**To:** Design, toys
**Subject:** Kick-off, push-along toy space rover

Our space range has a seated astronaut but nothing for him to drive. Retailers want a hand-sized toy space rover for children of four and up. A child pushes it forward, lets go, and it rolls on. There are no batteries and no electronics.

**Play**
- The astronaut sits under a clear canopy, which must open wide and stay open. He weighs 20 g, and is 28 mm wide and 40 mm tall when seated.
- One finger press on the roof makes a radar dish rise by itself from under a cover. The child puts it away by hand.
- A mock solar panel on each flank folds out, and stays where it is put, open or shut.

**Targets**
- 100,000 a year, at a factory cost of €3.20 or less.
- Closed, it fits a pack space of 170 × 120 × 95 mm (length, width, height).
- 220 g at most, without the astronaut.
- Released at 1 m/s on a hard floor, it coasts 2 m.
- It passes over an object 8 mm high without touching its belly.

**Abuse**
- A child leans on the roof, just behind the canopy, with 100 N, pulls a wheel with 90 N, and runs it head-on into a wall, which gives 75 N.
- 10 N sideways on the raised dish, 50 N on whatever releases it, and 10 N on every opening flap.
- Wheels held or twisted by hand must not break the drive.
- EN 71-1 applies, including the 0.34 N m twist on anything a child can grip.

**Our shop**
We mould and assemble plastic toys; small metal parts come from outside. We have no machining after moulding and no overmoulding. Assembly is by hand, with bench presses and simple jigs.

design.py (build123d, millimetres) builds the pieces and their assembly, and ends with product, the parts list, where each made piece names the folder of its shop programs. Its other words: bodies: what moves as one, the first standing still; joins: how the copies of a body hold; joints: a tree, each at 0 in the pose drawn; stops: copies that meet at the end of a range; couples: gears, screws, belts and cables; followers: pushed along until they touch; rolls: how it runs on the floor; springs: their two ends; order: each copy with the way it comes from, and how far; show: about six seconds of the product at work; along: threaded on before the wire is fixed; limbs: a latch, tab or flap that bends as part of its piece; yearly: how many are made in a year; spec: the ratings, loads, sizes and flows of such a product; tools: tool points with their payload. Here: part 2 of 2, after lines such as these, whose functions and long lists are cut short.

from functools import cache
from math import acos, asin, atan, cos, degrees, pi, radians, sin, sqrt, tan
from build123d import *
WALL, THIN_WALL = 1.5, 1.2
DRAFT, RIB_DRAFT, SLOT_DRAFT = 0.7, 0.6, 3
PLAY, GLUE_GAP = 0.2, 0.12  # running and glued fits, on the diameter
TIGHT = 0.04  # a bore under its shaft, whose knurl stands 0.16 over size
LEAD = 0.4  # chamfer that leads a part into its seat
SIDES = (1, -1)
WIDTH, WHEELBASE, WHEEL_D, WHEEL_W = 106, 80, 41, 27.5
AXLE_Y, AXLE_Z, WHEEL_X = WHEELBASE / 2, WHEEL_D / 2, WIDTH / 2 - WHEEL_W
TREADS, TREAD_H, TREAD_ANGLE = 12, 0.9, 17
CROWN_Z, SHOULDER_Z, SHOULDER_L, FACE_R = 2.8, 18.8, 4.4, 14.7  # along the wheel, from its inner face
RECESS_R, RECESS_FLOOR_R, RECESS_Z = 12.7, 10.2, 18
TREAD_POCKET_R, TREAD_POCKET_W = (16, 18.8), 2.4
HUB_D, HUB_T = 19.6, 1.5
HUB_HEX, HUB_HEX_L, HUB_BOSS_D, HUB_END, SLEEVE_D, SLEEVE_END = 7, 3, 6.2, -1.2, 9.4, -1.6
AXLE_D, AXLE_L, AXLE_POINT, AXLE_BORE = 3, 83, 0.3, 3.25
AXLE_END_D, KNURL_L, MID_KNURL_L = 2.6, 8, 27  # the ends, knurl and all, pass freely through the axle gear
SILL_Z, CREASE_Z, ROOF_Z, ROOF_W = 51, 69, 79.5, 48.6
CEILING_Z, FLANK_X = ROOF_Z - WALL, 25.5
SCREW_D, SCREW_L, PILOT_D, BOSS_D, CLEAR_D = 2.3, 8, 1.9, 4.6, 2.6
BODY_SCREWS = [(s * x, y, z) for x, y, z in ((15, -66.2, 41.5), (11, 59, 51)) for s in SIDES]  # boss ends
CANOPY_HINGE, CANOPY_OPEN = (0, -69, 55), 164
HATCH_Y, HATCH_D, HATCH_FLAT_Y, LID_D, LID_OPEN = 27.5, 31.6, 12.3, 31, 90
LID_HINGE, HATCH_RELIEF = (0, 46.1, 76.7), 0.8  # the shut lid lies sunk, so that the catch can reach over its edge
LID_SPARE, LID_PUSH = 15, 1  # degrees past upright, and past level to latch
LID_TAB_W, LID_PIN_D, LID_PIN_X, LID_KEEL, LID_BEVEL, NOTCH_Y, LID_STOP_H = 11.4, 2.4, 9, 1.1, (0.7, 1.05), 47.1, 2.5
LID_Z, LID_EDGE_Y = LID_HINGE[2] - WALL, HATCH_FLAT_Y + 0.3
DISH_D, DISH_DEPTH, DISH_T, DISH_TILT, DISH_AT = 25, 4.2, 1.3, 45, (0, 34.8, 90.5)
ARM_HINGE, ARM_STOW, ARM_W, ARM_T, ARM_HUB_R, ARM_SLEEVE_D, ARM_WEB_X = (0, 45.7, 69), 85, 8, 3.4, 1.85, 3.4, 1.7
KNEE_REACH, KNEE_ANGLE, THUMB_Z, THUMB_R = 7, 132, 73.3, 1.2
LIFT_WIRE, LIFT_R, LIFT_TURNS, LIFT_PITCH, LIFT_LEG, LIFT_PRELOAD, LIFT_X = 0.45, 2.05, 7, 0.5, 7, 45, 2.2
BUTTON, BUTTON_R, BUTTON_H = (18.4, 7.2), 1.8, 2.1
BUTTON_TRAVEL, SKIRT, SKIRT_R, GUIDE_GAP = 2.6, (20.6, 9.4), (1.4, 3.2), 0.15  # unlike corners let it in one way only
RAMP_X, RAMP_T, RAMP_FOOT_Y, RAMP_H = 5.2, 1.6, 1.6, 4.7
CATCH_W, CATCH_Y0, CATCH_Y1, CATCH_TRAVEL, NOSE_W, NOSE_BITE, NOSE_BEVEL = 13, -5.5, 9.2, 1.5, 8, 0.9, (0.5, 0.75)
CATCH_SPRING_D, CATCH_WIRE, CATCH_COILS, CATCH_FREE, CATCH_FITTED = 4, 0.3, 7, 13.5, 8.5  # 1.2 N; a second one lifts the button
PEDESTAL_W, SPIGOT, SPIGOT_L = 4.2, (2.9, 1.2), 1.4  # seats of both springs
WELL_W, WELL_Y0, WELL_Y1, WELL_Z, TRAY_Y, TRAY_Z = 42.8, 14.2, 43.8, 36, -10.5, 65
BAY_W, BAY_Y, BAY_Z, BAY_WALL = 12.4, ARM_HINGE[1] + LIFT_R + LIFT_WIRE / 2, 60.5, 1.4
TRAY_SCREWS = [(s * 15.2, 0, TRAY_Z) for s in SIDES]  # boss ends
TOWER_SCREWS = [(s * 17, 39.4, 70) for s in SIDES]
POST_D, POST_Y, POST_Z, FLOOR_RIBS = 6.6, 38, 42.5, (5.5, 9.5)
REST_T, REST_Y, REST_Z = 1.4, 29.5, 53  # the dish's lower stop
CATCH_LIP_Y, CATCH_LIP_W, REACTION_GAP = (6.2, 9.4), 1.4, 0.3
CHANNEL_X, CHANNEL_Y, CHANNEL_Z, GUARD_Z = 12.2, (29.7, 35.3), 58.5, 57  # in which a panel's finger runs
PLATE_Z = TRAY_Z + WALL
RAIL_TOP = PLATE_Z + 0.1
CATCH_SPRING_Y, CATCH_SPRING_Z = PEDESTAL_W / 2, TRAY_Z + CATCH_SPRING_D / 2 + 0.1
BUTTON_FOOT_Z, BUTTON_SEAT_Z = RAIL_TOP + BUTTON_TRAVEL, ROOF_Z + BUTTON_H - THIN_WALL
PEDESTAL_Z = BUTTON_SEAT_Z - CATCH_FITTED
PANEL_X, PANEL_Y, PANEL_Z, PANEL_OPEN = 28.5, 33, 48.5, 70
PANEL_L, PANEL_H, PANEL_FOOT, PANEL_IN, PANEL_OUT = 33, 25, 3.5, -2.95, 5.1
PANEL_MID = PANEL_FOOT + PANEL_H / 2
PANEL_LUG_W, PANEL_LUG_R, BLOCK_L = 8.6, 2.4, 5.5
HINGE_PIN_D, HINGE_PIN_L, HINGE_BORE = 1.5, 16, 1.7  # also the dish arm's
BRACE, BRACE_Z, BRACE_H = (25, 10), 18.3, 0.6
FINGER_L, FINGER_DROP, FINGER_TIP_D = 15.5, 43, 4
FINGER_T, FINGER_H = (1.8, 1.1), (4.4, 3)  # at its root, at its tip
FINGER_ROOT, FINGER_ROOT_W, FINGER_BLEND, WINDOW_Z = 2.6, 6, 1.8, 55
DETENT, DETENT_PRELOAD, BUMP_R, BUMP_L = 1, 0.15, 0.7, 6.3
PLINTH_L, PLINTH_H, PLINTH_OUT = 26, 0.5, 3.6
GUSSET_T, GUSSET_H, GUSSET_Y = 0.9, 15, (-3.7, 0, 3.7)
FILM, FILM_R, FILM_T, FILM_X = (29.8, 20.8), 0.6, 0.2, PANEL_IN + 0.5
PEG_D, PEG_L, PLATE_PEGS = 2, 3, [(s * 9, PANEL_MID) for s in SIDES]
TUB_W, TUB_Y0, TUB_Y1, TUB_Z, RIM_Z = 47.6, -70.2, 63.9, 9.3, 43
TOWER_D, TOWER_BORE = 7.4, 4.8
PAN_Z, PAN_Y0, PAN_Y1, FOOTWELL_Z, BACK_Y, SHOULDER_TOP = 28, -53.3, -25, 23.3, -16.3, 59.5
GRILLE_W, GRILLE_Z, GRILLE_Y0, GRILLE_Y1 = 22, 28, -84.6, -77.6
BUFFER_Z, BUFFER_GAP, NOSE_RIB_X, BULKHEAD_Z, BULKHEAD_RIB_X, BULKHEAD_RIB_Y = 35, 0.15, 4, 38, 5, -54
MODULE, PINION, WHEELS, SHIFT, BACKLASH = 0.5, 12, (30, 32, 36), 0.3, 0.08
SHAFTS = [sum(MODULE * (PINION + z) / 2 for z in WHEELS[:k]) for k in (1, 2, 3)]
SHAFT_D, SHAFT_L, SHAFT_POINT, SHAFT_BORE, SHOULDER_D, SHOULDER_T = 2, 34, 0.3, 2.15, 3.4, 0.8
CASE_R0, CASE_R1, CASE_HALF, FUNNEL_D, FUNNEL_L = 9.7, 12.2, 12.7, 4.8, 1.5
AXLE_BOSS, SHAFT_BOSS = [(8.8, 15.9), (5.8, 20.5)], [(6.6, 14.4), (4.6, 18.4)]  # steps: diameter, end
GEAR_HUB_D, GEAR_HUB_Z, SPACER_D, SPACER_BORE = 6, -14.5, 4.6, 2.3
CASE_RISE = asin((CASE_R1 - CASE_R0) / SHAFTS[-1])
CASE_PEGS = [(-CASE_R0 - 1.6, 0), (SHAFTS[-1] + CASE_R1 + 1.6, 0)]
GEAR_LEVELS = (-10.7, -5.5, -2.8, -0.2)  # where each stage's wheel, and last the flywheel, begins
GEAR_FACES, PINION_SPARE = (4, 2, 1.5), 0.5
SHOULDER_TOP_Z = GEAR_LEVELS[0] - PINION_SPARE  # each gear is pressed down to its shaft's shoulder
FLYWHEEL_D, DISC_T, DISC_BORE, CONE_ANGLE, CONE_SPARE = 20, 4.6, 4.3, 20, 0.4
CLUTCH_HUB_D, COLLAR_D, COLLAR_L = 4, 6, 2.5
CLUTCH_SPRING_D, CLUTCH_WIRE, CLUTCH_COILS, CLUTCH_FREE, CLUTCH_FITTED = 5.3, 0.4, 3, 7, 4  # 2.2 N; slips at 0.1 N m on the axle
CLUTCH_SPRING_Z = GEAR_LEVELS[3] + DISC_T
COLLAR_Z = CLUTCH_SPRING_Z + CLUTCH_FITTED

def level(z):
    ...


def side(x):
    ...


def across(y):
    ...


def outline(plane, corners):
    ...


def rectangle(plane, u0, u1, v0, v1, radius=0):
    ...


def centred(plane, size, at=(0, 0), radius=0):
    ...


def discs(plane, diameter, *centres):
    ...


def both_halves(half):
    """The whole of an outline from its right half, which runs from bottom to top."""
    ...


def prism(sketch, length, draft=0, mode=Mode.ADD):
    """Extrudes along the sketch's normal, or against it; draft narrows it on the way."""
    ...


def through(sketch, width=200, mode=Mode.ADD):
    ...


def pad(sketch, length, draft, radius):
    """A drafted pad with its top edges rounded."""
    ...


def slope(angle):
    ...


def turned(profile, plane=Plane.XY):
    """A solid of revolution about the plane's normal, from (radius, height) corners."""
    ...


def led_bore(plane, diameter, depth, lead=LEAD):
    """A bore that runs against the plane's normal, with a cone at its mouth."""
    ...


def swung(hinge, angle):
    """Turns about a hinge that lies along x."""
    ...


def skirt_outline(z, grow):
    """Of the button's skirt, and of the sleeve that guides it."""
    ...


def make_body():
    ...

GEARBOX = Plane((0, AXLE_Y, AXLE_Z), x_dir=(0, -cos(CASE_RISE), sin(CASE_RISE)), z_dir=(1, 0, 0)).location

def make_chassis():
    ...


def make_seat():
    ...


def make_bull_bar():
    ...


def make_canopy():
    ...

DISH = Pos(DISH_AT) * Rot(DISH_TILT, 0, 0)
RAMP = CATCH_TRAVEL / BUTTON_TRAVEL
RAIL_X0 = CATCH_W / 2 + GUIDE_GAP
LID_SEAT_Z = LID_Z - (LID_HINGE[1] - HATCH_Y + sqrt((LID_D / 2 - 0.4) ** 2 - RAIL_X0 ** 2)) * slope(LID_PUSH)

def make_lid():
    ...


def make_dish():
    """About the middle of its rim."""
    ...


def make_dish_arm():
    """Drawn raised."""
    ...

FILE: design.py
LIFT_WRAP = KNEE_ANGLE + degrees(asin((LIFT_R + LIFT_WIRE / 2 + ARM_T / 2) / KNEE_REACH)) - 90
LIFT_LENGTH = LIFT_PITCH * (LIFT_TURNS + LIFT_WRAP / 360)
LIFT_SPRING = Plane((LIFT_X + LIFT_LENGTH, *ARM_HINGE[1:]), x_dir=(0, 1, 0), z_dir=(1, 0, 0)).location
LIFT_TIPS = [Pos(LIFT_R, -LIFT_LEG, 0), Rot(0, 0, LIFT_WRAP) * Pos(LIFT_R, LIFT_LEG, -LIFT_LENGTH)]


@cache
def make_lift_spring():
    """Torsion spring."""
    with BuildPart() as spring:
        with BuildSketch(Plane.XZ):
            with Locations((LIFT_R, -LIFT_LENGTH / 2)):
                Rectangle(LIFT_WIRE + 0.02, LIFT_LENGTH + LIFT_WIRE + 0.02)
        revolve(axis=Axis.Z)
        for tip, way in zip(LIFT_TIPS, SIDES):
            prism(discs(Plane(tip * Rot(-90, 0, 0)), LIFT_WIRE), way * LIFT_LEG)
    return spring.part


def ramp_point(z):
    """On the slope between button and catch."""
    return RAMP_FOOT_Y - RAMP * (z - PLATE_Z), z


@cache
def button_hollow():
    """With a socket for the spring, a notch over the catch's spring, and two ramps that drive the catch."""
    under = CEILING_Z - THIN_WALL
    with BuildPart() as hollow:
        prism(skirt_outline(BUTTON_FOOT_Z, -THIN_WALL), under - BUTTON_FOOT_Z, RIB_DRAFT)
        prism(centred(level(under), [v - 2 * THIN_WALL for v in BUTTON], radius=0.6), BUTTON_SEAT_Z - under, 1)
        prism(discs(level(BUTTON_SEAT_Z), CATCH_SPRING_D + 2.2), -2, 1, Mode.SUBTRACT)
        prism(discs(level(BUTTON_SEAT_Z - 2), CATCH_SPRING_D + 0.6), 2, 5)
        notch = CATCH_SPRING_Z + CATCH_SPRING_D / 2 + 0.3 + BUTTON_TRAVEL - BUTTON_FOOT_Z
        prism(rectangle(level(BUTTON_FOOT_Z), -2.6, 2.6, 0, SKIRT[1] / 2 + 1), notch, SLOT_DRAFT)
        top = PLATE_Z + RAMP_H + BUTTON_TRAVEL + 0.3
        ramp = [ramp_point(BUTTON_FOOT_Z), ramp_point(top), (-5, top), (-5, ROOF_Z + 2), (5, ROOF_Z + 2), (5, BUTTON_FOOT_Z)]
        for s in SIDES:
            with BuildPart(mode=Mode.SUBTRACT):
                through(outline(side(s * RAMP_X), ramp), 4)
                prism(centred(level(BUTTON_SEAT_Z), (RAMP_T - 0.2, 20), (s * RAMP_X, 0)), -12, RIB_DRAFT, Mode.INTERSECT)
    return hollow.part


@cache
def make_button():
    with BuildPart() as button:
        prism(skirt_outline(BUTTON_FOOT_Z, 0), CEILING_Z - BUTTON_FOOT_Z, RIB_DRAFT)
        chamfer(button.edges().group_by(Axis.Z)[-1], 0.3)
        add(pad(centred(level(CEILING_Z), BUTTON, radius=BUTTON_R), WALL + BUTTON_H, 1, 0.6))
        add(button_hollow(), mode=Mode.SUBTRACT)
    return button.part


def spigot(y, length):
    """A blade that stands in one end of the catch's spring."""
    with BuildPart() as part:
        prism(centred(across(y), SPIGOT[::-1], (0, CATCH_SPRING_Z)), -length)
        chamfer(part.edges().filter_by(Axis.X).group_by(Axis.Y)[-1 if length > 0 else 0], LEAD)
    return part.part


CATCH_SEAT_Y = CATCH_SPRING_Y + CATCH_FITTED
CATCH_BACK_Y = HATCH_FLAT_Y - 0.1


@cache
def make_catch():
    window, top, tip = CATCH_SPRING_D / 2 + 0.3, CEILING_Z - GUIDE_GAP, LID_EDGE_Y + NOSE_BITE
    with BuildPart() as upstand:  # seat of the spring; the lid's edge pushes its nose back by the bevel, and latches under it
        nose = [(CATCH_BACK_Y - 0.15, LID_HINGE[2]), (tip, LID_HINGE[2]), (tip, top - NOSE_BEVEL[1]), (tip - NOSE_BEVEL[0], top)]
        cheek = [(CATCH_SEAT_Y - 0.4, top), (CATCH_SEAT_Y - 3, CATCH_SPRING_Z + CATCH_SPRING_D / 2), (CATCH_SEAT_Y - 3.2, TRAY_Z)]
        through(outline(Plane.YZ, [(CATCH_BACK_Y, TRAY_Z), *nose, *cheek]), NOSE_W + 1)
        prism(rectangle(level(TRAY_Z), -NOSE_W / 2, NOSE_W / 2, 0, 20), top - TRAY_Z, RIB_DRAFT, Mode.INTERSECT)
    with BuildPart() as catch:
        prism(rectangle(level(TRAY_Z), -CATCH_W / 2, CATCH_W / 2, CATCH_Y0, CATCH_Y1, 0.6), WALL)
        add(upstand.part)
        flare = (top - TRAY_Z) * slope(RIB_DRAFT)
        prism(rectangle(level(top), -window - flare, window + flare, -PEDESTAL_W / 2 - flare, CATCH_SEAT_Y + flare), TRAY_Z - top, RIB_DRAFT,
              Mode.SUBTRACT)
        add(spigot(CATCH_SEAT_Y + 0.2, -SPIGOT_L - 0.2))
        y, z = ramp_point(PLATE_Z + RAMP_H)
        for s in SIDES:
            with BuildPart():
                through(outline(side(s * RAMP_X), [ramp_point(PLATE_Z), (y, z), (y - 0.6, z), (y - 0.7, PLATE_Z)]), 4)
                prism(centred(level(PLATE_Z), (RAMP_T + 0.4, 20), (s * RAMP_X, 0)), 10, 1, Mode.INTERSECT)
    return catch.part


def coil_spring(diameter, wire, length):
    with BuildPart() as spring:
        prism(discs(Plane.XY, diameter), length)
        prism(discs(Plane.XY, diameter - 2 * wire), length, mode=Mode.SUBTRACT)
    return spring.part


@cache
def make_catch_spring():
    return coil_spring(CATCH_SPRING_D, CATCH_WIRE, CATCH_FITTED)


WELL_TOP = CEILING_Z - PLAY
BAY_X = HINGE_PIN_L / 2
BALL_Z = [PANEL_Z + FINGER_L * sin(radians(angle - FINGER_DROP)) for angle in (0, PANEL_OPEN)]  # of a finger's tip, shut and open
BUMP_Y = PANEL_Y + FINGER_TIP_D / 2 - DETENT + BUMP_R
BUMP_CLEAR = sqrt((FINGER_TIP_D / 2 + BUMP_R) ** 2 - (BUMP_Y - PANEL_Y + DETENT_PRELOAD) ** 2)


@cache
def well_form(inset):
    """Deep cup under the hatch, tray for the catch ahead of it, bay for the arm's hinge behind; its rear corners are set in for two screws."""
    half, bay = WELL_W / 2 - inset, BAY_W / 2 + 0.1 if inset else BAY_X + 0.1
    with BuildPart() as form:
        prism(rectangle(level(WELL_TOP), -half, half, WELL_Y0 + inset, WELL_Y1 - inset, 2 - inset), WELL_Z + inset - WELL_TOP, RIB_DRAFT)
        prism(rectangle(level(WELL_TOP), -half, half, TRAY_Y + inset, WELL_Y0 + 6), TRAY_Z - THIN_WALL + inset - WELL_TOP, RIB_DRAFT)
        back = BAY_Y + 0.05 + (0 if inset else BAY_WALL)
        prism(rectangle(level(WELL_TOP), -bay, bay, WELL_Y1 - 4, back), BAY_Z - THIN_WALL + inset - WELL_TOP, RIB_DRAFT)
        x, y = (CHANNEL_X - 0.3, CHANNEL_Y[1] - 0.25) if inset else (CHANNEL_X + 0.9, CHANNEL_Y[1] + THIN_WALL)
        corner = prism(rectangle(level(WELL_Z), x, 30, y, 60), TOWER_SCREWS[0][2] - THIN_WALL + inset - WELL_Z, RIB_DRAFT, Mode.SUBTRACT)
        mirror(corner, Plane.YZ, Mode.SUBTRACT)
    return form.part


def finger_channel():
    """On the right; open through side wall and floor."""
    (y0, y1), flare = CHANNEL_Y, 20 * slope(RIB_DRAFT)
    with BuildPart() as part:
        prism(rectangle(side(CHANNEL_X + 20), y0 - flare, y1 + flare, WELL_Z - 2, CHANNEL_Z + flare), -20, RIB_DRAFT)
    return part.part


def well_from_below():
    """What opens to the underside: the hollows of post and pedestal, and a window under each lip and under the spigot."""
    floor = TRAY_Z - THIN_WALL
    with BuildPart() as part:
        prism(rectangle(level(floor), RAIL_X0 - CATCH_LIP_W - 0.2, RAIL_X0, CATCH_LIP_Y[0] - 0.2, CATCH_LIP_Y[1] + 0.2),
              PLATE_Z + GUIDE_GAP - floor)
        mirror(about=Plane.YZ)
        prism(rectangle(level(floor), -SPIGOT[1] / 2 - 0.2, SPIGOT[1] / 2 + 0.2, CATCH_SPRING_Y, CATCH_SPRING_Y + SPIGOT_L + 0.2),
              CATCH_SPRING_Z - SPIGOT[0] / 2 + LEAD - floor)
        prism(discs(level(floor), PEDESTAL_W - 2.1), PEDESTAL_Z - THIN_WALL - floor, RIB_DRAFT)
        prism(discs(level(25), POST_D - 2 * THIN_WALL, (0, POST_Y)), POST_Z - THIN_WALL - 25, RIB_DRAFT)
    return part.part


def dish_rest():
    """On the right: the inner floor rib rises at the rear wall, and the rim of a dish that is pushed right down lands square on its slope."""
    x, floor = FLOOR_RIBS[0], WELL_Z + THIN_WALL
    inner = x - REST_T / 2 + (REST_Z - floor) * slope(RIB_DRAFT)
    rim = swung(ARM_HINGE, ARM_STOW) * DISH * Pos(0, -sqrt((DISH_D / 2) ** 2 - inner ** 2), 0)
    with BuildPart() as part:
        prism(rectangle(level(floor), x - REST_T / 2, x + REST_T / 2, REST_Y, WELL_Y1 - 1), REST_Z - floor, RIB_DRAFT)
        split(bisect_by=Plane(rim * Rot(90, 0, 0)), keep=Keep.TOP)
    return part.part


def bay_notches():
    """The bay's side walls are lowered to carry the lid's pins, and its rear wall to clear the body's tail."""
    x = LID_PIN_X + 1.8
    with BuildPart() as part:
        for y, z in ((WELL_Y1 - THIN_WALL - 0.6, LID_HINGE[2] - (LID_PIN_D + PLAY) / 2), (BAY_Y - 0.5, THUMB_Z + THUMB_R)):
            prism(rectangle(level(CEILING_Z), -x, x, y, BAY_Y + 4), z - CEILING_Z, SLOT_DRAFT + 1)
    return part.part


def bay_bores():
    """For the dish arm's pin."""
    x = BAY_X + 0.1 - (WELL_TOP - ARM_HINGE[2]) * slope(RIB_DRAFT)
    return [led_bore(Plane((s * x, *ARM_HINGE[1:]), z_dir=(s, 0, 0)), HINGE_BORE, x, SHAFT_POINT) for s in SIDES]


@cache
def make_well():
    floor = WELL_Z + THIN_WALL
    case_top = lambda y: TUB_Z + WALL + (AXLE_Y + CASE_R0 / tan(CASE_RISE) - y) * tan(2 * CASE_RISE)
    with BuildPart() as half:
        # guide rail of the catch, on which the button stops; its rear end is the lid's seat
        prism(rectangle(level(TRAY_Z), RAIL_X0, RAIL_X0 + 1.4, TRAY_Y + 1, CATCH_LIP_Y[0] + 1), RAIL_TOP - TRAY_Z)
        prism(rectangle(level(TRAY_Z), RAIL_X0, RAIL_X0 + 1.4, CATCH_LIP_Y[0], WELL_Y0 + 1), LID_SEAT_Z - TRAY_Z, RIB_DRAFT)
        for x in FLOOR_RIBS:
            prism(rectangle(level(floor), x - 0.5, x + 0.5, WELL_Y0 + 1, WELL_Y1 - 1), 3, 1)
        add(dish_rest())
        # guard ahead of the panel's finger, which keeps it from being bent too far
        prism(rectangle(level(WELL_Z), CHANNEL_X, WELL_W / 2 - 0.7, CHANNEL_Y[0] - THIN_WALL - 0.1, CHANNEL_Y[0] + 0.3), GUARD_Z - WELL_Z, RIB_DRAFT)
        # registers of the body's rear bosses
        x, y, z = TOWER_SCREWS[0]
        prism(discs(level(z), TOWER_D - 0.2, (x, y)), 1.5, 1)
        prism(discs(level(z + 1.5), BOSS_D + 0.55, (x, y)), -1.5, 8, Mode.SUBTRACT)
    with BuildPart() as inner:
        # two bumps, past which the finger springs: each holds the panel against one stop
        for z in (BALL_Z[0] + BUMP_CLEAR, BALL_Z[1] - BUMP_CLEAR):
            foot = rectangle(side(CHANNEL_X), BUMP_Y, CHANNEL_Y[1] + 0.6, z - BUMP_R, z + BUMP_R)
            prism(foot + discs(side(CHANNEL_X), 2 * BUMP_R, (BUMP_Y, z)), BUMP_L, RIB_DRAFT)
        # lip under which the catch slides
        prism(rectangle(level(PLATE_Z + GUIDE_GAP), RAIL_X0 - CATCH_LIP_W, RAIL_X0 + 0.5, CATCH_LIP_Y[0] + 0.1, CATCH_LIP_Y[1]), THIN_WALL)
    with BuildPart() as well:
        add(well_form(0))
        add(well_form(THIN_WALL), mode=Mode.SUBTRACT)
        add(half.part)
        mirror(half.part, Plane.YZ)
        add(pad(discs(level(WELL_Z), POST_D, (0, POST_Y)), POST_Z - WELL_Z, 1, 1))
        # rib that takes the gearbox's torque reaction
        y = WELL_Y0 + 0.6
        prism(rectangle(level(WELL_Z), -CASE_HALF / 2, CASE_HALF / 2, y, y + WALL), case_top(y) + REACTION_GAP - WELL_Z, 1)
        # pedestal: seat of both springs, and the catch's stop
        prism(centred(level(TRAY_Z), (PEDESTAL_W, PEDESTAL_W)), PEDESTAL_Z - TRAY_Z, RIB_DRAFT)
        prism(discs(level(PEDESTAL_Z), SPIGOT[0] + 0.3), SPIGOT_L, 30)
        add([well_from_below(), finger_channel(), mirror(finger_channel(), Plane.YZ, Mode.PRIVATE)], mode=Mode.SUBTRACT)
        add([inner.part, spigot(CATCH_SPRING_Y - 0.2, SPIGOT_L + 0.2)])
        mirror(inner.part, Plane.YZ)
        add(bay_notches(), mode=Mode.SUBTRACT)
        add(bay_bores(), mode=Mode.SUBTRACT)
        for x, y, z in [*TRAY_SCREWS, *TOWER_SCREWS]:
            prism(discs(level(z), CLEAR_D, (x, y)), -THIN_WALL, mode=Mode.SUBTRACT)
    return well.part


# ---------------------------------------------------------------- panels

FINGER = Rot(0, -FINGER_DROP, 0)  # the finger lies along its -x
FINGER_TIP, FINGER_BEND = [(FINGER * Pos(-r, 0, 0)).position for r in (FINGER_L, FINGER_ROOT + FINGER_BLEND)]


def panel_box(inset):
    with BuildPart() as box:
        prism(centred(side(PANEL_IN), (PANEL_L - 2 * inset, PANEL_H - 2 * inset), (0, PANEL_MID), 1.6 - inset), PANEL_OUT - PANEL_IN - inset, 1)
        top, out = PANEL_FOOT + PANEL_H - inset, PANEL_OUT - inset
        through(outline(Plane.XZ, [(out, top - 5), (out - 2.6, top + 1), (out + 1, top + 1)]), mode=Mode.SUBTRACT)
        for s in SIDES:
            end = s * (PANEL_L / 2 - inset * 0.6)
            through(outline(Plane.XY, [(out, end - s * 2.4), (out - 2.4, end), (out + 1, end)]), mode=Mode.SUBTRACT)
    return box.part


def lug_core():
    """The small recess in the lug's inner face."""
    with BuildPart() as part:
        prism(centred(side(-PANEL_LUG_R - 1), (4, 1.2), (0, 1.2)), 1.8, 1)
    return part.part


def lug_bores():
    """For the hinge pin, led in from both ends."""
    mouths = [Plane((0, s * PANEL_LUG_W / 2, 0), x_dir=(1, 0, 0), z_dir=(0, s, 0)) for s in SIDES]
    return [led_bore(mouth, HINGE_PIN_D - TIGHT / 2, PANEL_LUG_W / 2, SHAFT_POINT) for mouth in mouths]


@cache
def make_panel():
    """Drawn shut, about its hinge; +x is outward."""
    w, h = BRACE[0] / 2, BRACE[1] / 2
    seat, back = FILM_X + FILM_T + THIN_WALL, PANEL_OUT - THIN_WALL
    with BuildPart() as finger:  # tapered, so that it bends evenly
        plan = [(FINGER_T[1] / 2, FINGER_L), (FINGER_T[0] / 2, FINGER_ROOT, FINGER_BLEND), (FINGER_ROOT_W / 2, FINGER_ROOT), (FINGER_ROOT_W / 2, 0)]
        through(outline(Plane.XY, [(-v, u, *radius) for u, v, *radius in both_halves(plan)]), 10)
        depth = [(FINGER_H[1] / 2, FINGER_L), (FINGER_H[0] / 2, FINGER_ROOT), (FINGER_H[0] / 2, 0)]
        through(outline(Plane.XZ, [(-v, u) for u, v in both_halves(depth)]), 10, Mode.INTERSECT)
    with BuildPart() as gussets:  # tie the lug's wall to the back
        foot = PANEL_FOOT + THIN_WALL / 2
        for y in GUSSET_Y:
            prism(rectangle(side(back), y - GUSSET_T / 2 - 0.06, y + GUSSET_T / 2 + 0.06, foot, foot + GUSSET_H), seat + 0.15 - back, RIB_DRAFT)
        through(outline(Plane.XZ, [(seat, foot + 2), (back, foot + GUSSET_H - 0.5), (back, 30), (seat, 30)]), mode=Mode.SUBTRACT)
    with BuildPart() as panel:
        add(panel_box(0))
        # crossed brace on the outer face
        prism(centred(side(PANEL_OUT), BRACE, (0, BRACE_Z)), BRACE_H, 20)
        for s in SIDES:
            for corners in ([(-w + 4, s * (h - 1.2)), (w - 4, s * (h - 1.2)), (0, s * 0.8)],
                            [(s * (w - 1), h - 1.7), (s * (w - 1), 1.7 - h), (s * 2.4, 0)]):
                prism(outline(side(PANEL_OUT + BRACE_H), [(u, BRACE_Z + v) for u, v in corners]), -BRACE_H, mode=Mode.SUBTRACT)
        # plinth, lug and finger
        prism(rectangle(side(PANEL_IN), -PLINTH_L / 2, PLINTH_L / 2, PANEL_FOOT - PLINTH_H, PANEL_FOOT + 1), PLINTH_OUT - PANEL_IN, 1)
        through(discs(Plane.XZ, 2 * PANEL_LUG_R), PANEL_LUG_W)
        through(rectangle(Plane.XZ, -PANEL_LUG_R, PANEL_LUG_R, 0, PANEL_FOOT + 0.5), PANEL_LUG_W)
        add(finger.part.moved(FINGER))
        with Locations(FINGER_TIP):
            Sphere(FINGER_TIP_D / 2, rotation=(90, 0, 0))
        add([panel_box(THIN_WALL), lug_core()], mode=Mode.SUBTRACT)
        add(lug_bores(), mode=Mode.SUBTRACT)
        add(gussets.part)
        # sockets of the plate
        prism(discs(side(back), PEG_D + 2.2, *PLATE_PEGS), seat - back, 1)
        prism(discs(side(seat), PEG_D + GLUE_GAP, *PLATE_PEGS), PEG_L, mode=Mode.SUBTRACT)
        prism(discs(side(seat + PEG_L), PEG_D + GLUE_GAP, *PLATE_PEGS), back - seat - PEG_L, 2, Mode.SUBTRACT)
    return panel.part


@cache
def make_panel_plate():
    face = FILM_X + FILM_T
    with BuildPart() as plate:
        prism(centred(side(face), [v - 2 * THIN_WALL - 0.3 for v in (PANEL_L, PANEL_H)], (0, PANEL_MID), 0.5), THIN_WALL, 1)
        prism(discs(side(face + THIN_WALL), PEG_D, *PLATE_PEGS), PEG_L)
        chamfer(plate.edges().group_by(Axis.X)[-1], 0.3)
    return plate.part


@cache
def make_cell_film():
    with BuildPart() as film:
        prism(centred(Plane.XY, FILM, radius=FILM_R), FILM_T)
    return film.part


def pin_profile(diameter, length, point, steps=()):
    """Half the section of a pin that is pointed at both ends; steps: the corners of its flank between them."""
    # the knurl is rolled on but not drawn
    r, end = diameter / 2, length / 2
    return [(0, -end), (r - point, -end), (r, point - end), *steps, (r, end - point), (r - point, end), (0, end)]


HINGE_PIN = pin_profile(HINGE_PIN_D, HINGE_PIN_L, SHAFT_POINT)


@cache
def make_hinge_pin():
    """Knurled where it sits in a panel's lug or in the dish arm."""
    return turned(HINGE_PIN)


# ---------------------------------------------------------------- wheels

def tyre(lift):
    """The wheel's outer form, with the tread's crests at lift 0."""
    r, face = WHEEL_D / 2 + lift, (FACE_R + lift, WHEEL_W)
    with BuildSketch(Plane.XZ) as section:
        with BuildLine():
            TangentArc((r, CROWN_Z), (r - 0.5, 0), tangent=(-slope(1), -1))
            crown = Line((r, CROWN_Z), (r - (SHOULDER_Z - CROWN_Z) * slope(1.5), SHOULDER_Z))
            Bezier(crown @ 1, crown @ 1 + (crown % 1) * SHOULDER_L, face)
            Polyline(face, (0, WHEEL_W), (0, 0), (r - 0.5, 0))
        make_face()
    with BuildPart() as part:
        revolve(section.sketch, Axis.Z)
    return part.part


def wheel_hollow():
    """Cored from the inner side."""
    r = WHEEL_D / 2 - TREAD_H - WALL
    with BuildSketch(Plane.XZ) as section:
        with BuildLine():
            crown = Line((r + 0.1, 0), (r - 0.3, SHOULDER_Z))
            shoulder = TangentArc(crown @ 1, (RECESS_R + 1.5, WHEEL_W - 2.8), tangent=crown % 1)
            Polyline(shoulder @ 1, (RECESS_R + 0.6, WHEEL_W - 2.8), (RECESS_FLOOR_R + 1, RECESS_Z - WALL), (HUB_HEX / 2 + 1.9, RECESS_Z - WALL),
                     (HUB_HEX / 2 + 1.8, RECESS_Z - HUB_HEX_L), (0, RECESS_Z - HUB_HEX_L), (0, 0), (r + 0.1, 0))
        make_face()
    with BuildPart() as part:
        revolve(section.sketch, Axis.Z)
    return part.part


@cache
def make_wheel():
    """About the middle of its inner face."""
    with BuildPart() as tread:
        flanks = [(r, s * r * slope(TREAD_ANGLE / 2)) for r, s in ((RECESS_R + 0.5, -1), (WHEEL_D, -1), (WHEEL_D, 1), (RECESS_R + 0.5, 1))]
        prism(outline(Plane.XY, flanks), WHEEL_W, DRAFT)
        add(tyre(0).rotate(Axis.Z, 180), mode=Mode.INTERSECT)
        prism(rectangle(level(WHEEL_W), *TREAD_POCKET_R, -TREAD_POCKET_W / 2, TREAD_POCKET_W / 2), SHOULDER_Z + 0.5 - WHEEL_W, RIB_DRAFT,
              Mode.SUBTRACT)
    with BuildPart() as rib:
        through(outline(Plane.XZ, [(RECESS_FLOOR_R - 0.35, RECESS_Z), (RECESS_R - 0.55, WHEEL_W - 1), (RECESS_R + 0.3, WHEEL_W - 1),
                                   (RECESS_FLOOR_R + 0.3, RECESS_Z)]), 4)
        prism(centred(level(RECESS_Z), (40, 2.6)), WHEEL_W, 1, Mode.INTERSECT)
    with BuildPart() as wheel:
        add(tyre(-TREAD_H))
        depth = WHEEL_W - RECESS_Z
        prism(discs(level(WHEEL_W), 2 * RECESS_R), -depth, degrees(atan((RECESS_R - RECESS_FLOOR_R) / depth)), Mode.SUBTRACT)
        with PolarLocations(0, TREADS):
            add([tread.part, rib.part.rotate(Axis.Z, 180 / TREADS)])
        add(wheel_hollow(), mode=Mode.SUBTRACT)
        # the sleeve steadies the wheel on its hub, and its end runs against the chassis
        foot = RECESS_Z - HUB_HEX_L
        prism(discs(level(foot), SLEEVE_D), SLEEVE_END - foot, RIB_DRAFT)
        prism(discs(level(foot), HUB_BOSS_D + 0.15), SLEEVE_END - foot, RIB_DRAFT, Mode.SUBTRACT)
        with BuildSketch(level(foot)):
            RegularPolygon(HUB_HEX / 2 - TIGHT, 6, major_radius=False)
        extrude(amount=HUB_HEX_L, mode=Mode.SUBTRACT)
    return wheel.part

@cache
def make_hub():
    """In the wheel's frame."""
    axle_end = AXLE_L / 2 - WHEEL_X
    with BuildPart() as hub:
        add(pad(discs(level(RECESS_Z), HUB_D), HUB_T, 3, 0.5))
        with BuildSketch(level(RECESS_Z)):
            RegularPolygon(HUB_HEX / 2, 6, major_radius=False)
        extrude(amount=-HUB_HEX_L)
        chamfer(hub.edges().group_by(Axis.Z)[0], 0.3)
        prism(discs(level(RECESS_Z - HUB_HEX_L), HUB_BOSS_D), HUB_END - RECESS_Z + HUB_HEX_L, RIB_DRAFT)
        # the bore's floor sets the axle's end play
        r, step = (AXLE_END_D - TIGHT) / 2, axle_end - KNURL_L
        add(turned([(0, HUB_END), (AXLE_D / 2 + 0.3, HUB_END), (AXLE_D / 2 + 0.05, step), (r, step + LEAD), (r, axle_end), (0, axle_end)]),
            mode=Mode.SUBTRACT)
    return hub.part


AXLE_STEP = [(AXLE_D / 2, AXLE_L / 2 - KNURL_L - LEAD), (AXLE_END_D / 2, AXLE_L / 2 - KNURL_L)]
AXLE = pin_profile(AXLE_END_D, AXLE_L, AXLE_POINT, [*[(r, -z) for r, z in reversed(AXLE_STEP)], *AXLE_STEP])


@cache
def make_axle():
    """Knurled on both its thinner ends, and in the middle."""
    return turned(AXLE)


# ---------------------------------------------------------------- flywheel gearbox, all

def teeth(z, count):
    """An involute spur gear's outline at height z. A wheel has a tooth on +x, a pinion a gap."""
    # each flank is one arc through three points of the involute
    shift, start = (SHIFT, pi / count) if count == PINION else (-SHIFT, 0)
    pitch_r, pressure = MODULE * count / 2, radians(20)
    base_r, root_r, tip_r = pitch_r * cos(pressure), pitch_r + MODULE * (shift - 1.25), pitch_r + MODULE * (shift + 0.95)
    involute = lambda angle: tan(angle) - angle
    thickness = MODULE * (pi / 2 + 2 * shift * tan(pressure)) - BACKLASH / 2
    half = lambda r: thickness / (2 * pitch_r) + involute(pressure) - involute(acos(min(base_r / r, 1)))
    point = lambda r, angle: (r * cos(angle), r * sin(angle))
    with BuildSketch(level(z)) as sketch:
        with BuildLine():
            for k in range(count):
                mid, radii = start + 2 * pi * k / count, (root_r, (root_r + tip_r) / 2, tip_r)
                for s in SIDES:
                    ThreePointArc(*[point(r, mid + s * half(r)) for r in radii])
                Line(point(tip_r, mid - half(tip_r)), point(tip_r, mid + half(tip_r)))
                Line(point(root_r, mid + half(root_r)), point(root_r, mid + 2 * pi / count - half(root_r)))
        make_face()
    return sketch.sketch


@cache
def make_axle_gear():
    """Its hub stands in the case, which centres it and backs it while the axle is pressed in."""
    z, top = GEAR_LEVELS[0], GEAR_LEVELS[0] + GEAR_FACES[0]
    with BuildPart() as gear:
        prism(teeth(z, WHEELS[0]), GEAR_FACES[0])
        prism(discs(level(z), 11) - discs(level(z), GEAR_HUB_D), GEAR_FACES[0] - WALL, mode=Mode.SUBTRACT)
        prism(discs(level(z), GEAR_HUB_D), GEAR_HUB_Z - z, RIB_DRAFT)
        chamfer(gear.faces().sort_by(Axis.Z)[0].edges(), 0.3)
        add(led_bore(level(top), AXLE_D - TIGHT, top - GEAR_HUB_Z), mode=Mode.SUBTRACT)
    return gear.part


def shaft_seat(foot, top):
    """A gear's bore: tight from foot to top, and below that a lead-in, or the looser bore of a spacer."""
    r, wide = (SHAFT_D - TIGHT) / 2, SPACER_BORE / 2
    mouth = [(wide + 0.15, SHOULDER_TOP_Z), *([(wide, foot)] if foot > SHOULDER_TOP_Z else [])]
    return turned([(0, SHOULDER_TOP_Z), *mouth, (r, foot + LEAD), (r, top), (0, top)])


def pinion(stage, top):
    """The pinion that a stage's wheel drives, on a spacer that reaches down to the shaft's shoulder."""
    foot = GEAR_LEVELS[stage] - PINION_SPARE
    with BuildPart() as gear:
        prism(teeth(top, PINION), foot - top)
        if stage:
            prism(discs(level(foot), SPACER_D), SHOULDER_TOP_Z - foot, 1)
    return gear.part


def compound_gear(stage):
    """The wheel of one stage on the pinion of the stage before."""
    z = GEAR_LEVELS[stage]
    with BuildPart() as gear:
        prism(teeth(z, WHEELS[stage]), GEAR_FACES[stage])
        add(pinion(stage - 1, z))
        add(shaft_seat(GEAR_LEVELS[stage - 1] - PINION_SPARE, z + GEAR_FACES[stage]), mode=Mode.SUBTRACT)
    return gear.part


@cache
def make_input_gear():
    return compound_gear(1)


@cache
def make_step_gear():
    return compound_gear(2)


def cone_point(z):
    """On the clutch's cone."""
    return DISC_BORE / 2 + (CLUTCH_SPRING_Z - z) * slope(CONE_ANGLE), z


@cache
def make_flywheel_pinion():
    """A spring presses the flywheel on its cone, which centres it without play, and on which it slips if the wheels are forced."""
    z = GEAR_LEVELS[3] - CONE_SPARE
    with BuildPart() as gear:
        add(pinion(2, z))
        add(turned([(0, z), cone_point(z), cone_point(CLUTCH_SPRING_Z), (0, CLUTCH_SPRING_Z)]))
        prism(discs(level(CLUTCH_SPRING_Z), CLUTCH_HUB_D), CLUTCH_FITTED, RIB_DRAFT)
        add(shaft_seat(GEAR_LEVELS[2] - PINION_SPARE, COLLAR_Z), mode=Mode.SUBTRACT)
    return gear.part


@cache
def make_flywheel_disc():
    z = GEAR_LEVELS[3]
    rim = [(FLYWHEEL_D / 2 - DISC_T * slope(1.5), z, 0.5), (FLYWHEEL_D / 2, CLUTCH_SPRING_Z)]
    return turned([cone_point(z), *rim, cone_point(CLUTCH_SPRING_Z)])


@cache
def make_clutch_spring():
    return coil_spring(CLUTCH_SPRING_D, CLUTCH_WIRE, CLUTCH_FITTED)


@cache
def make_clutch_collar():
    """Pressed on until it meets the pinion's hub, which sets the spring's length."""
    with BuildPart() as collar:
        prism(discs(Plane.XY, COLLAR_D), COLLAR_L)
        add(led_bore(Plane((0, 0, 0), z_dir=(0, 0, -1)), SHAFT_D - TIGHT, COLLAR_L, SHAFT_POINT), mode=Mode.SUBTRACT)
    return collar.part


GEAR_SHAFT = pin_profile(SHAFT_D, SHAFT_L, SHAFT_POINT, [(SHAFT_D / 2, SHOULDER_TOP_Z - SHOULDER_T), (SHOULDER_D / 2, SHOULDER_TOP_Z - SHOULDER_T),
                                                         (SHOULDER_D / 2, SHOULDER_TOP_Z), (SHAFT_D / 2, SHOULDER_TOP_Z)])


@cache
def make_gear_shaft():
    """Headed with a shoulder, and knurled from there to its other journal."""
    return turned(GEAR_SHAFT)


def case_outline(inset):
    r0, r1, c, s = CASE_R0 - inset, CASE_R1 - inset, cos(CASE_RISE), sin(CASE_RISE)
    a, b = (-r0 * s, r0 * c), (SHAFTS[-1] - r1 * s, r1 * c)
    with BuildSketch() as sketch:
        with BuildLine():
            ThreePointArc(a, (-r0, 0), (a[0], -a[1]))
            ThreePointArc(b, (SHAFTS[-1] + r1, 0), (b[0], -b[1]))
            Line(a, b)
            Line((a[0], -a[1]), (b[0], -b[1]))
        make_face()
    return sketch.sketch


def case_bearings(way):
    """The axle's bearing behind a seat for the gear's hub, and for each shaft a funnel that leads into a long blind bearing."""
    wall, r = CASE_HALF - THIN_WALL, AXLE_BORE / 2
    seat, floor, end = (GEAR_HUB_D + 0.3) / 2, PLAY - GEAR_HUB_Z, AXLE_BOSS[1][1]
    axle = [(0, wall), (seat + LEAD, wall), (seat + 0.05, wall + LEAD), (seat, floor), (r + LEAD, floor), (r + 0.05, floor + LEAD), (r, end - LEAD),
            (r + LEAD, end), (0, end)]
    shaft = [(0, wall), (FUNNEL_D / 2, wall), (SHAFT_BORE / 2, wall + FUNNEL_L), (SHAFT_BORE / 2, SHAFT_L / 2 + PLAY), (0, SHAFT_L / 2 + PLAY)]
    return [turned(profile, Plane((x, 0, 0), z_dir=(0, 0, way))) for x, profile in ((0, axle), *[(x, shaft) for x in SHAFTS])]


def case_half(way):
    """A tray with the bearings of axle and shafts; its rim lies at z = 0."""
    with BuildPart() as case:
        prism(case_outline(0), way * CASE_HALF, DRAFT)
        prism(discs(Plane.XY, 4.6, *CASE_PEGS), way * PEG_L, 1)
        for steps, centres in ((AXLE_BOSS, [(0, 0)]), (SHAFT_BOSS, [(x, 0) for x in SHAFTS])):
            for diameter, end in steps:
                prism(discs(level(way * CASE_HALF), diameter, *centres), way * (end - CASE_HALF), RIB_DRAFT)
        prism(case_outline(THIN_WALL), way * (CASE_HALF - THIN_WALL), DRAFT, Mode.SUBTRACT)
        add(case_bearings(way), mode=Mode.SUBTRACT)
    return case.part


@cache
def make_gearbox_case():
    with BuildPart() as case:
        add(case_half(-1))
        prism(discs(Plane.XY, PEG_D, *CASE_PEGS), PEG_L)
        chamfer(case.edges().group_by(Axis.Z)[-1], 0.3)
    return case.part


@cache
def make_gearbox_cover():
    with BuildPart() as cover:
        add(case_half(1))
        through(discs(Plane.XY, PEG_D + GLUE_GAP, *CASE_PEGS), mode=Mode.SUBTRACT)
    return cover.part


# ---------------------------------------------------------------- bought

@cache
def make_screw():
    """Pan-head screw for plastics, 2.3 x 8."""
    with BuildPart() as screw:
        with BuildSketch(Plane.XZ):
            Polygon((0, -SCREW_L), (0.25, -SCREW_L), (SCREW_D / 2, 1.84 - SCREW_L), (SCREW_D / 2, 0), (2.2, 0), (2.2, 1.1), (1.45, 1.9),
                    (0, 1.9), align=None)
        revolve(axis=Axis.Z)
        for size in ((2.4, 0.5), (0.5, 2.4)):
            prism(centred(level(1.9), size), -1, mode=Mode.SUBTRACT)
    return screw.part


# ---------------------------------------------------------------- assembly

WHEEL_PLACES = [Pos(s * WHEEL_X, y, AXLE_Z) * Rot(0, s * 90, 0) for y in (-AXLE_Y, AXLE_Y) for s in SIDES]
PANEL_PLACES = [Pos(s * PANEL_X, PANEL_Y, PANEL_Z) * Rot(0, 0, 90 - s * 90) * Rot(0, PANEL_OPEN, 0) for s in SIDES]
FILM_PLACE = Plane((FILM_X, 0, PANEL_MID), x_dir=(0, 1, 0), z_dir=(1, 0, 0)).location
SHAFT_PLACES = [GEARBOX * Pos(x, 0) for x in SHAFTS]
HINGE_PIN_PLACES = [*[place * Rot(90, 0, 0) for place in PANEL_PLACES], Location(ARM_HINGE, (0, 90, 0))]

if __name__ == "__main__":
    assembly = Compound(children=[
        Location() * make_chassis(),  # Chassis-1
        Location() * make_body(),  # Body-1
        Location() * make_seat(),  # Seat-1
        Location() * make_bull_bar(),  # Bull bar-1
        swung(CANOPY_HINGE, CANOPY_OPEN) * make_canopy(),  # Canopy-1
        Location() * make_well(),  # Well-1
        Location() * make_button(),  # Button-1
        Location() * make_catch(),  # Catch-1
        Location((0, CATCH_SPRING_Y, CATCH_SPRING_Z), (-90, 0, 0)) * make_catch_spring(),  # Catch spring-1
        Location((0, 0, PEDESTAL_Z)) * make_catch_spring(),  # Catch spring-2
        swung(LID_HINGE, -LID_OPEN) * make_lid(),  # Lid-1
        Location() * make_dish_arm(),  # Dish arm-1
        DISH * make_dish(),  # Dish-1
        LIFT_SPRING * make_lift_spring(),  # Lift spring-1
        *[place * make_panel() for place in PANEL_PLACES],  # Panel
        *[place * make_panel_plate() for place in PANEL_PLACES],  # Panel plate
        *[place * FILM_PLACE * make_cell_film() for place in PANEL_PLACES],  # Cell film
        *[place * make_wheel() for place in WHEEL_PLACES],  # Wheel
        *[place * make_hub() for place in WHEEL_PLACES],  # Hub
        *[Location((0, y, AXLE_Z), (0, 90, 0)) * make_axle() for y in (-AXLE_Y, AXLE_Y)],  # Axle
        GEARBOX * make_gearbox_case(),  # Gearbox case-1
        GEARBOX * make_gearbox_cover(),  # Gearbox cover-1
        GEARBOX * make_axle_gear(),  # Axle gear-1
        SHAFT_PLACES[0] * make_input_gear(),  # Input gear-1
        SHAFT_PLACES[1] * make_step_gear(),  # Step gear-1
        SHAFT_PLACES[2] * make_flywheel_pinion(),  # Flywheel pinion-1
        SHAFT_PLACES[2] * make_flywheel_disc(),  # Flywheel disc-1
        SHAFT_PLACES[2] * Pos(0, 0, CLUTCH_SPRING_Z) * make_clutch_spring(),  # Clutch spring-1
        SHAFT_PLACES[2] * Pos(0, 0, COLLAR_Z) * make_clutch_collar(),  # Clutch collar-1
        *[place * make_gear_shaft() for place in SHAFT_PLACES],  # Gear shaft
        *[place * make_hinge_pin() for place in HINGE_PIN_PLACES],  # Hinge pin
        *[Location((x, y, z - WALL), (180, 0, 0)) * make_screw() for x, y, z in BODY_SCREWS],  # Screw
        *[Location((x, y, z - THIN_WALL), (180, 0, 0)) * make_screw() for x, y, z in [*TRAY_SCREWS, *TOWER_SCREWS]],  # Screw
    ])

WHITE, DARK, GREEN = "#f1f3f6 plastic", "#1b1d24 plastic", "#86d610 plastic"
MADE = [("Body", "ABS", WHITE), ("Seat", "ABS", WHITE), ("Chassis", "ABS", DARK), ("Bull bar", "ABS", DARK),
        ("Canopy", "PC", "clear #056a8c plastic"),
        ("Well", "ABS", DARK), ("Button", "ABS", GREEN), ("Catch", "acetal (POM)", "black plastic"), ("Catch spring", "spring steel", "steel"),
        ("Lid", "ABS", DARK), ("Dish arm", "ABS", DARK), ("Dish", "ABS", GREEN), ("Lift spring", "spring steel", "steel"),
        ("Panel", "ABS", GREEN), ("Panel plate", "ABS", GREEN), ("Cell film", "PET", "#101118 plastic"),
        ("Wheel", "PP", GREEN), ("Hub", "ABS", DARK), ("Axle", "cold-heading steel C10C", "zinc steel"),
        ("Gearbox case", "ABS", DARK), ("Gearbox cover", "ABS", DARK), ("Axle gear", "acetal (POM)", "white plastic"),
        ("Input gear", "PA6", "white plastic"), ("Step gear", "acetal (POM)", "white plastic"), ("Flywheel pinion", "PA6", "white plastic"),
        ("Flywheel disc", "zinc", "zinc"), ("Clutch spring", "spring steel", "steel"), ("Clutch collar", "acetal (POM)", "white plastic"),
        ("Gear shaft", "cold-heading steel C10C", "zinc steel"), ("Hinge pin", "cold-heading steel C10C", "zinc steel")]
X, Y, UP, DOWN = [1, 0, 0], [0, 1, 0], [0, 0, 1], [0, 0, -1]
MINUS_X = [-1, 0, 0]
LID_DOWN = -LID_OPEN - LID_PUSH


def at(place):
    return [round(v, 3) for v in place.position]


def hinge(name, where, axis, **more):
    return {"name": name, "type": "hinge", "on": "frame", "moves": name, "at": list(where), "axis": axis, **more}


def put(copies, way=None, travel=None, **more):
    return {"put": copies.split(", "), **({"from": way, "travel": travel} if way else {}), **more}


product = {
    "name": "Toy space rover with flywheel drive",
    "yearly": 100000,
    "pieces": {
        **{name: {"folder": name.lower().replace(" ", "_"), "material": material, "finish": finish} for name, material, finish in MADE},
        "Screw": {"bought": "TAPPING 2.3x8"},
    },
    "bodies": {
        "frame": ["Chassis-1"],
        "front axle": ["Axle-1", "Hub-1", "Hub-2", "Wheel-1", "Wheel-2"],
        "rear axle": ["Axle-2", "Hub-3", "Hub-4", "Wheel-3", "Wheel-4", "Axle gear-1"],
        "input gear": ["Gear shaft-1", "Input gear-1"],
        "step gear": ["Gear shaft-2", "Step gear-1"],
        "flywheel shaft": ["Gear shaft-3", "Flywheel pinion-1", "Clutch collar-1", "Clutch spring-1"],
        "flywheel": ["Flywheel disc-1"],
        "canopy": ["Canopy-1"],
        "button": ["Button-1"],
        "catch": ["Catch-1"],
        "lid": ["Lid-1"],
        "dish lift": ["Dish arm-1", "Dish-1", "Hinge pin-3"],
        "left panel": ["Panel-1", "Panel plate-1", "Cell film-1", "Hinge pin-1"],
        "right panel": ["Panel-2", "Panel plate-2", "Cell film-2", "Hinge pin-2"],
    },
    "joins": [  # a hub is keyed in its wheel by a hexagon; every other press fit is on a knurl
        *[[f"Hub-{k}", f"Wheel-{k}", "press"] for k in (1, 2, 3, 4)],
        *[[f"Hub-{k}", f"Axle-{(k + 1) // 2}", "press"] for k in (1, 2, 3, 4)],
        ["Axle gear-1", "Axle-2", "press"], ["Input gear-1", "Gear shaft-1", "press"], ["Step gear-1", "Gear shaft-2", "press"],
        ["Flywheel pinion-1", "Gear shaft-3", "press"], ["Clutch collar-1", "Gear shaft-3", "press"],
        ["Gearbox cover-1", "Gearbox case-1", "glue"], ["Dish-1", "Dish arm-1", "glue"], ["Canopy-1", "Body-1", "snap"],
        ["Bull bar-1", "Chassis-1", "glue"], ["Hinge pin-3", "Dish arm-1", "press"],
        *[[f"Hinge pin-{k}", f"Panel-{k}", "press"] for k in (1, 2)],
        *[[f"Panel plate-{k}", f"Panel-{k}", "glue"] for k in (1, 2)],
        *[[f"Cell film-{k}", f"Panel plate-{k}", "glue"] for k in (1, 2)],
    ],
    "joints": [
        hinge("rear axle", (0, AXLE_Y, AXLE_Z), X),
        hinge("front axle", (0, -AXLE_Y, AXLE_Z), X),
        *[hinge(name, at(place), X) for name, place in zip(("input gear", "step gear", "flywheel shaft"), SHAFT_PLACES)],
        hinge("flywheel", at(SHAFT_PLACES[2]), X, on="flywheel shaft", holds_by=["Flywheel disc-1", "Flywheel pinion-1"]),  # the slip clutch
        hinge("canopy", CANOPY_HINGE, X, range=[-CANOPY_OPEN, 0], holds_by=["Canopy-1", "Body-1"]),  # shut, by its pip; open, by its weight
        {"name": "button", "type": "slide", "on": "frame", "moves": "button", "at": [0, 0, ROOF_Z], "axis": DOWN, "range": [0, BUTTON_TRAVEL]},
        {"name": "catch", "type": "slide", "on": "frame", "moves": "catch", "at": [0, 0, PLATE_Z], "axis": [0, -1, 0], "range": [0, CATCH_TRAVEL]},
        # the catch latches the lid, and the lid holds the sprung dish down
        hinge("lid", LID_HINGE, MINUS_X, range=[LID_DOWN, LID_SPARE], after={"button": BUTTON_TRAVEL}, holds_by=["Lid-1", "Catch-1"]),
        hinge("dish lift", ARM_HINGE, MINUS_X, range=[-ARM_STOW, 0]),
        *[hinge(name, at(place), [0, s, 0], range=[-PANEL_OPEN, 0], holds_by=[f"Panel-{k}", "Well-1"])
          for k, name, place, s in zip((1, 2), ("left panel", "right panel"), PANEL_PLACES, SIDES)],
    ],
    "stops": [
        {"joint": "canopy", "at": -CANOPY_OPEN, "between": ["Canopy-1", "Body-1"]},
        {"joint": "canopy", "at": 0, "between": ["Canopy-1", "Bull bar-1"]},
        {"joint": "button", "at": 0, "between": ["Button-1", "Body-1"]},
        {"joint": "button", "at": BUTTON_TRAVEL, "between": ["Button-1", "Well-1"]},
        {"joint": "lid", "at": LID_DOWN, "between": ["Lid-1", "Well-1"]},
        {"joint": "lid", "at": LID_SPARE, "between": ["Lid-1", "Body-1"]},
        {"joint": "dish lift", "at": 0, "between": ["Dish arm-1", "Well-1"]},
        {"joint": "dish lift", "at": -ARM_STOW, "between": ["Dish-1", "Well-1"]},
        *[{"joint": name, "at": end, "between": [f"Panel-{k}", "Body-1"]} for k, name in ((1, "left panel"), (2, "right panel"))
          for end in (-PANEL_OPEN, 0)],
    ],
    "couples": [
        {"follows": follows, "drive": drive, "ratio": -z / PINION, "between": [pinion, wheel]}
        for follows, drive, z, pinion, wheel in zip(
            ("input gear", "step gear", "flywheel shaft"), ("rear axle", "input gear", "step gear"), WHEELS,
            ("Input gear-1", "Step gear-1", "Flywheel pinion-1"), ("Axle gear-1", "Input gear-1", "Step gear-1"))
    ],
    "limbs": [
        {"name": name, "of": f"Panel-{k}", "box": [[FINGER_TIP.X - 3, -3, FINGER_TIP.Z - 3], [FINGER_BEND.X, 3, FINGER_BEND.Z]],
         "at": at(place * Pos(FINGER_BEND)), "axis": at(Rot(0, s * PANEL_OPEN, 0) * Pos(0, 0, s)), "range": [0, 6]}
        for k, name, place, s in zip((1, 2), ("left finger", "right finger"), PANEL_PLACES, SIDES)
    ],
    "followers": [
        {"joint": "catch", "between": ["Catch-1", "Button-1", "Lid-1"], "toward": -1},
        {"joint": "dish lift", "between": ["Dish-1", "Lid-1"], "toward": 1},  # on release it is the sprung dish that lifts the lid
        {"joint": "left finger", "between": ["left finger", "Well-1"], "toward": -1},
        {"joint": "right finger", "between": ["right finger", "Well-1"], "toward": -1},
    ],
    "springs": [
        {"copy": "Catch spring-1", "from": ["frame", [0, CATCH_SPRING_Y, CATCH_SPRING_Z]],
         "to": ["catch", [0, CATCH_SEAT_Y, CATCH_SPRING_Z]]},
        {"copy": "Catch spring-2", "from": ["frame", [0, 0, PEDESTAL_Z]], "to": ["button", [0, 0, BUTTON_SEAT_Z]]},
        {"copy": "Lift spring-1", "from": ["frame", at(LIFT_SPRING * LIFT_TIPS[0])], "to": ["dish lift", at(LIFT_SPRING * LIFT_TIPS[1])]},
        {"copy": "Clutch spring-1", "from": ["flywheel shaft", at(SHAFT_PLACES[2] * Pos(0, 0, COLLAR_Z))],
         "to": ["flywheel", at(SHAFT_PLACES[2] * Pos(0, 0, CLUTCH_SPRING_Z))]},
    ],
    "rolls": {"along": [0, -1, 0], "wheels": [["front axle", "Wheel-1"], ["rear axle", "Wheel-3"]]},
    "order": [
        *[{"group": f"wheel {k}", "steps": [put(f"Wheel-{k}"), put(f"Hub-{k}", X if k % 2 else MINUS_X, 35)]} for k in (1, 2, 3, 4)],
        *[{"group": f"axle {k}", "steps": [put(f"Axle-{k}"), put(f"@wheel {2 * k - 1}", X, 25)]} for k in (1, 2)],
        {"group": "input gear", "steps": [put("Gear shaft-1"), put("Input gear-1", X, 32)]},
        {"group": "step gear", "steps": [put("Gear shaft-2"), put("Step gear-1", X, 32)]},
        {"group": "flywheel", "steps": [put("Gear shaft-3"), put("Flywheel pinion-1", X, 32), put("Flywheel disc-1", X, 20),
                                        put("Clutch spring-1", X, 15), put("Clutch collar-1", X, 12)]},
        # teeth and journals, but not the clutch, are greased before the cover goes on
        {"group": "gearbox", "steps": [put("Gearbox case-1"), put("Axle gear-1", X, 20), put("@input gear", X, 30), put("@step gear", X, 30),
                                       put("@flywheel", X, 30), put("Gearbox cover-1", X, 25)]},
        *[{"group": f"panel {k}", "steps": [put(f"Panel-{k}"), put(f"Panel plate-{k}", way, 10), put(f"Cell film-{k}", way, 5)]}
          for k, way in ((k, at(Rot(0, s * PANEL_OPEN, 0) * Pos(-s, 0, 0))) for k, s in zip((1, 2), SIDES))],
        {"group": "arm", "steps": [put("Dish arm-1"), put("Lift spring-1", X, 10)]},
        {"group": "release", "steps": [put("Well-1"), put("@arm", UP, 20), put("Hinge pin-3", X, 35),
                                       put("Catch-1", path=[[0, CATCH_LIP_Y[0] - CATCH_Y1 - PLAY, 0], [0, 0, 15]]), put("Catch spring-1", UP, 15)]},
        {"group": "top", "steps": [  # roof down
            put("Body-1"),
            put("Button-1", DOWN, 70), put("Catch spring-2", DOWN, 70),
            put("Lid-1", DOWN, 70, turn={"at": list(LID_HINGE), "axis": X, "angle": LID_OPEN}),
            put("@release", DOWN, 75), put("Screw-5, Screw-6, Screw-7, Screw-8", DOWN, 60),
            *[put(f"@panel {k}", turn={"at": at(place), "axis": [0, s, 0], "angle": FINGER_DROP - PANEL_OPEN}, path=[[0, 0, 4.2], [s * 25, 0, 0]])
              for k, place, s in zip((1, 2), PANEL_PLACES, SIDES)],
            put("Hinge pin-1, Hinge pin-2", Y, 22), put("Dish-1", at(Rot(DISH_TILT, 0, 0) * Pos(0, 0, 1)), 20)]},
        # each axle is pushed in until its wheel meets the chassis, which sets the gear's place on the rear one
        put("Chassis-1"), put("@gearbox", UP, 50), put("@axle 1", X, 75), put("@axle 2", X, 75),
        put("@wheel 2", MINUS_X, 25), put("@wheel 4", MINUS_X, 25),
        put("Bull bar-1", UP, 35), put("Seat-1", UP, 40),
        put("@top", UP, 70), put("Screw-1, Screw-2, Screw-3, Screw-4", DOWN, 55),
        put("Canopy-1", turn={"at": list(CANOPY_HINGE), "axis": X, "angle": 60 - CANOPY_OPEN}, path=[[0, 5, 0], [0, 0, 20]]),
    ],
    "show": [
        {"move": {"canopy": -CANOPY_OPEN, "left panel": -PANEL_OPEN, "right panel": -PANEL_OPEN}, "seconds": 1.1},
        {"move": {"lid": LID_DOWN}, "seconds": 0.8},
        {"move": {"lid": -LID_OPEN}, "seconds": 0.1},
        {"move": {"roll": 160}, "seconds": 1.6},
        {"move": {"button": BUTTON_TRAVEL}, "seconds": 0.3},
        {"move": {"lid": 0}, "seconds": 0.4},
        {"move": {"button": 0}, "seconds": 0.2},
        {"move": {"left panel": 0, "right panel": 0}, "seconds": 0.7},
        {"move": {"canopy": 0}, "seconds": 1},
    ],
    "tools": [{"on": "Seat-1", "at": [0, -AXLE_Y, PAN_Z], "payload_kg": 0.02}],
    "spec": {
        "grams": 160,
        "use": "toy",
        "loads": [  # estimates: a child leans on the roof, pulls a wheel, runs it into a wall, and pushes on button, dish and flaps
            {"on": "Body-1", "newtons": 100, "way": DOWN, "at": [0, -8, ROOF_Z]},
            {"on": "Wheel-1", "newtons": 90, "way": X},
            {"on": "Bull bar-1", "newtons": 75, "way": Y, "at": [0, GRILLE_Y0, BUFFER_Z]},
            {"on": "Dish-1", "newtons": 10, "way": X, "at": at(DISH * Pos(0, -DISH_D / 2, 0))},
            {"joint": "button", "newtons": 50},
            *[{"joint": name, "newtons": 10} for name in ("canopy", "lid", "left panel", "right panel")],
        ],
    },
}
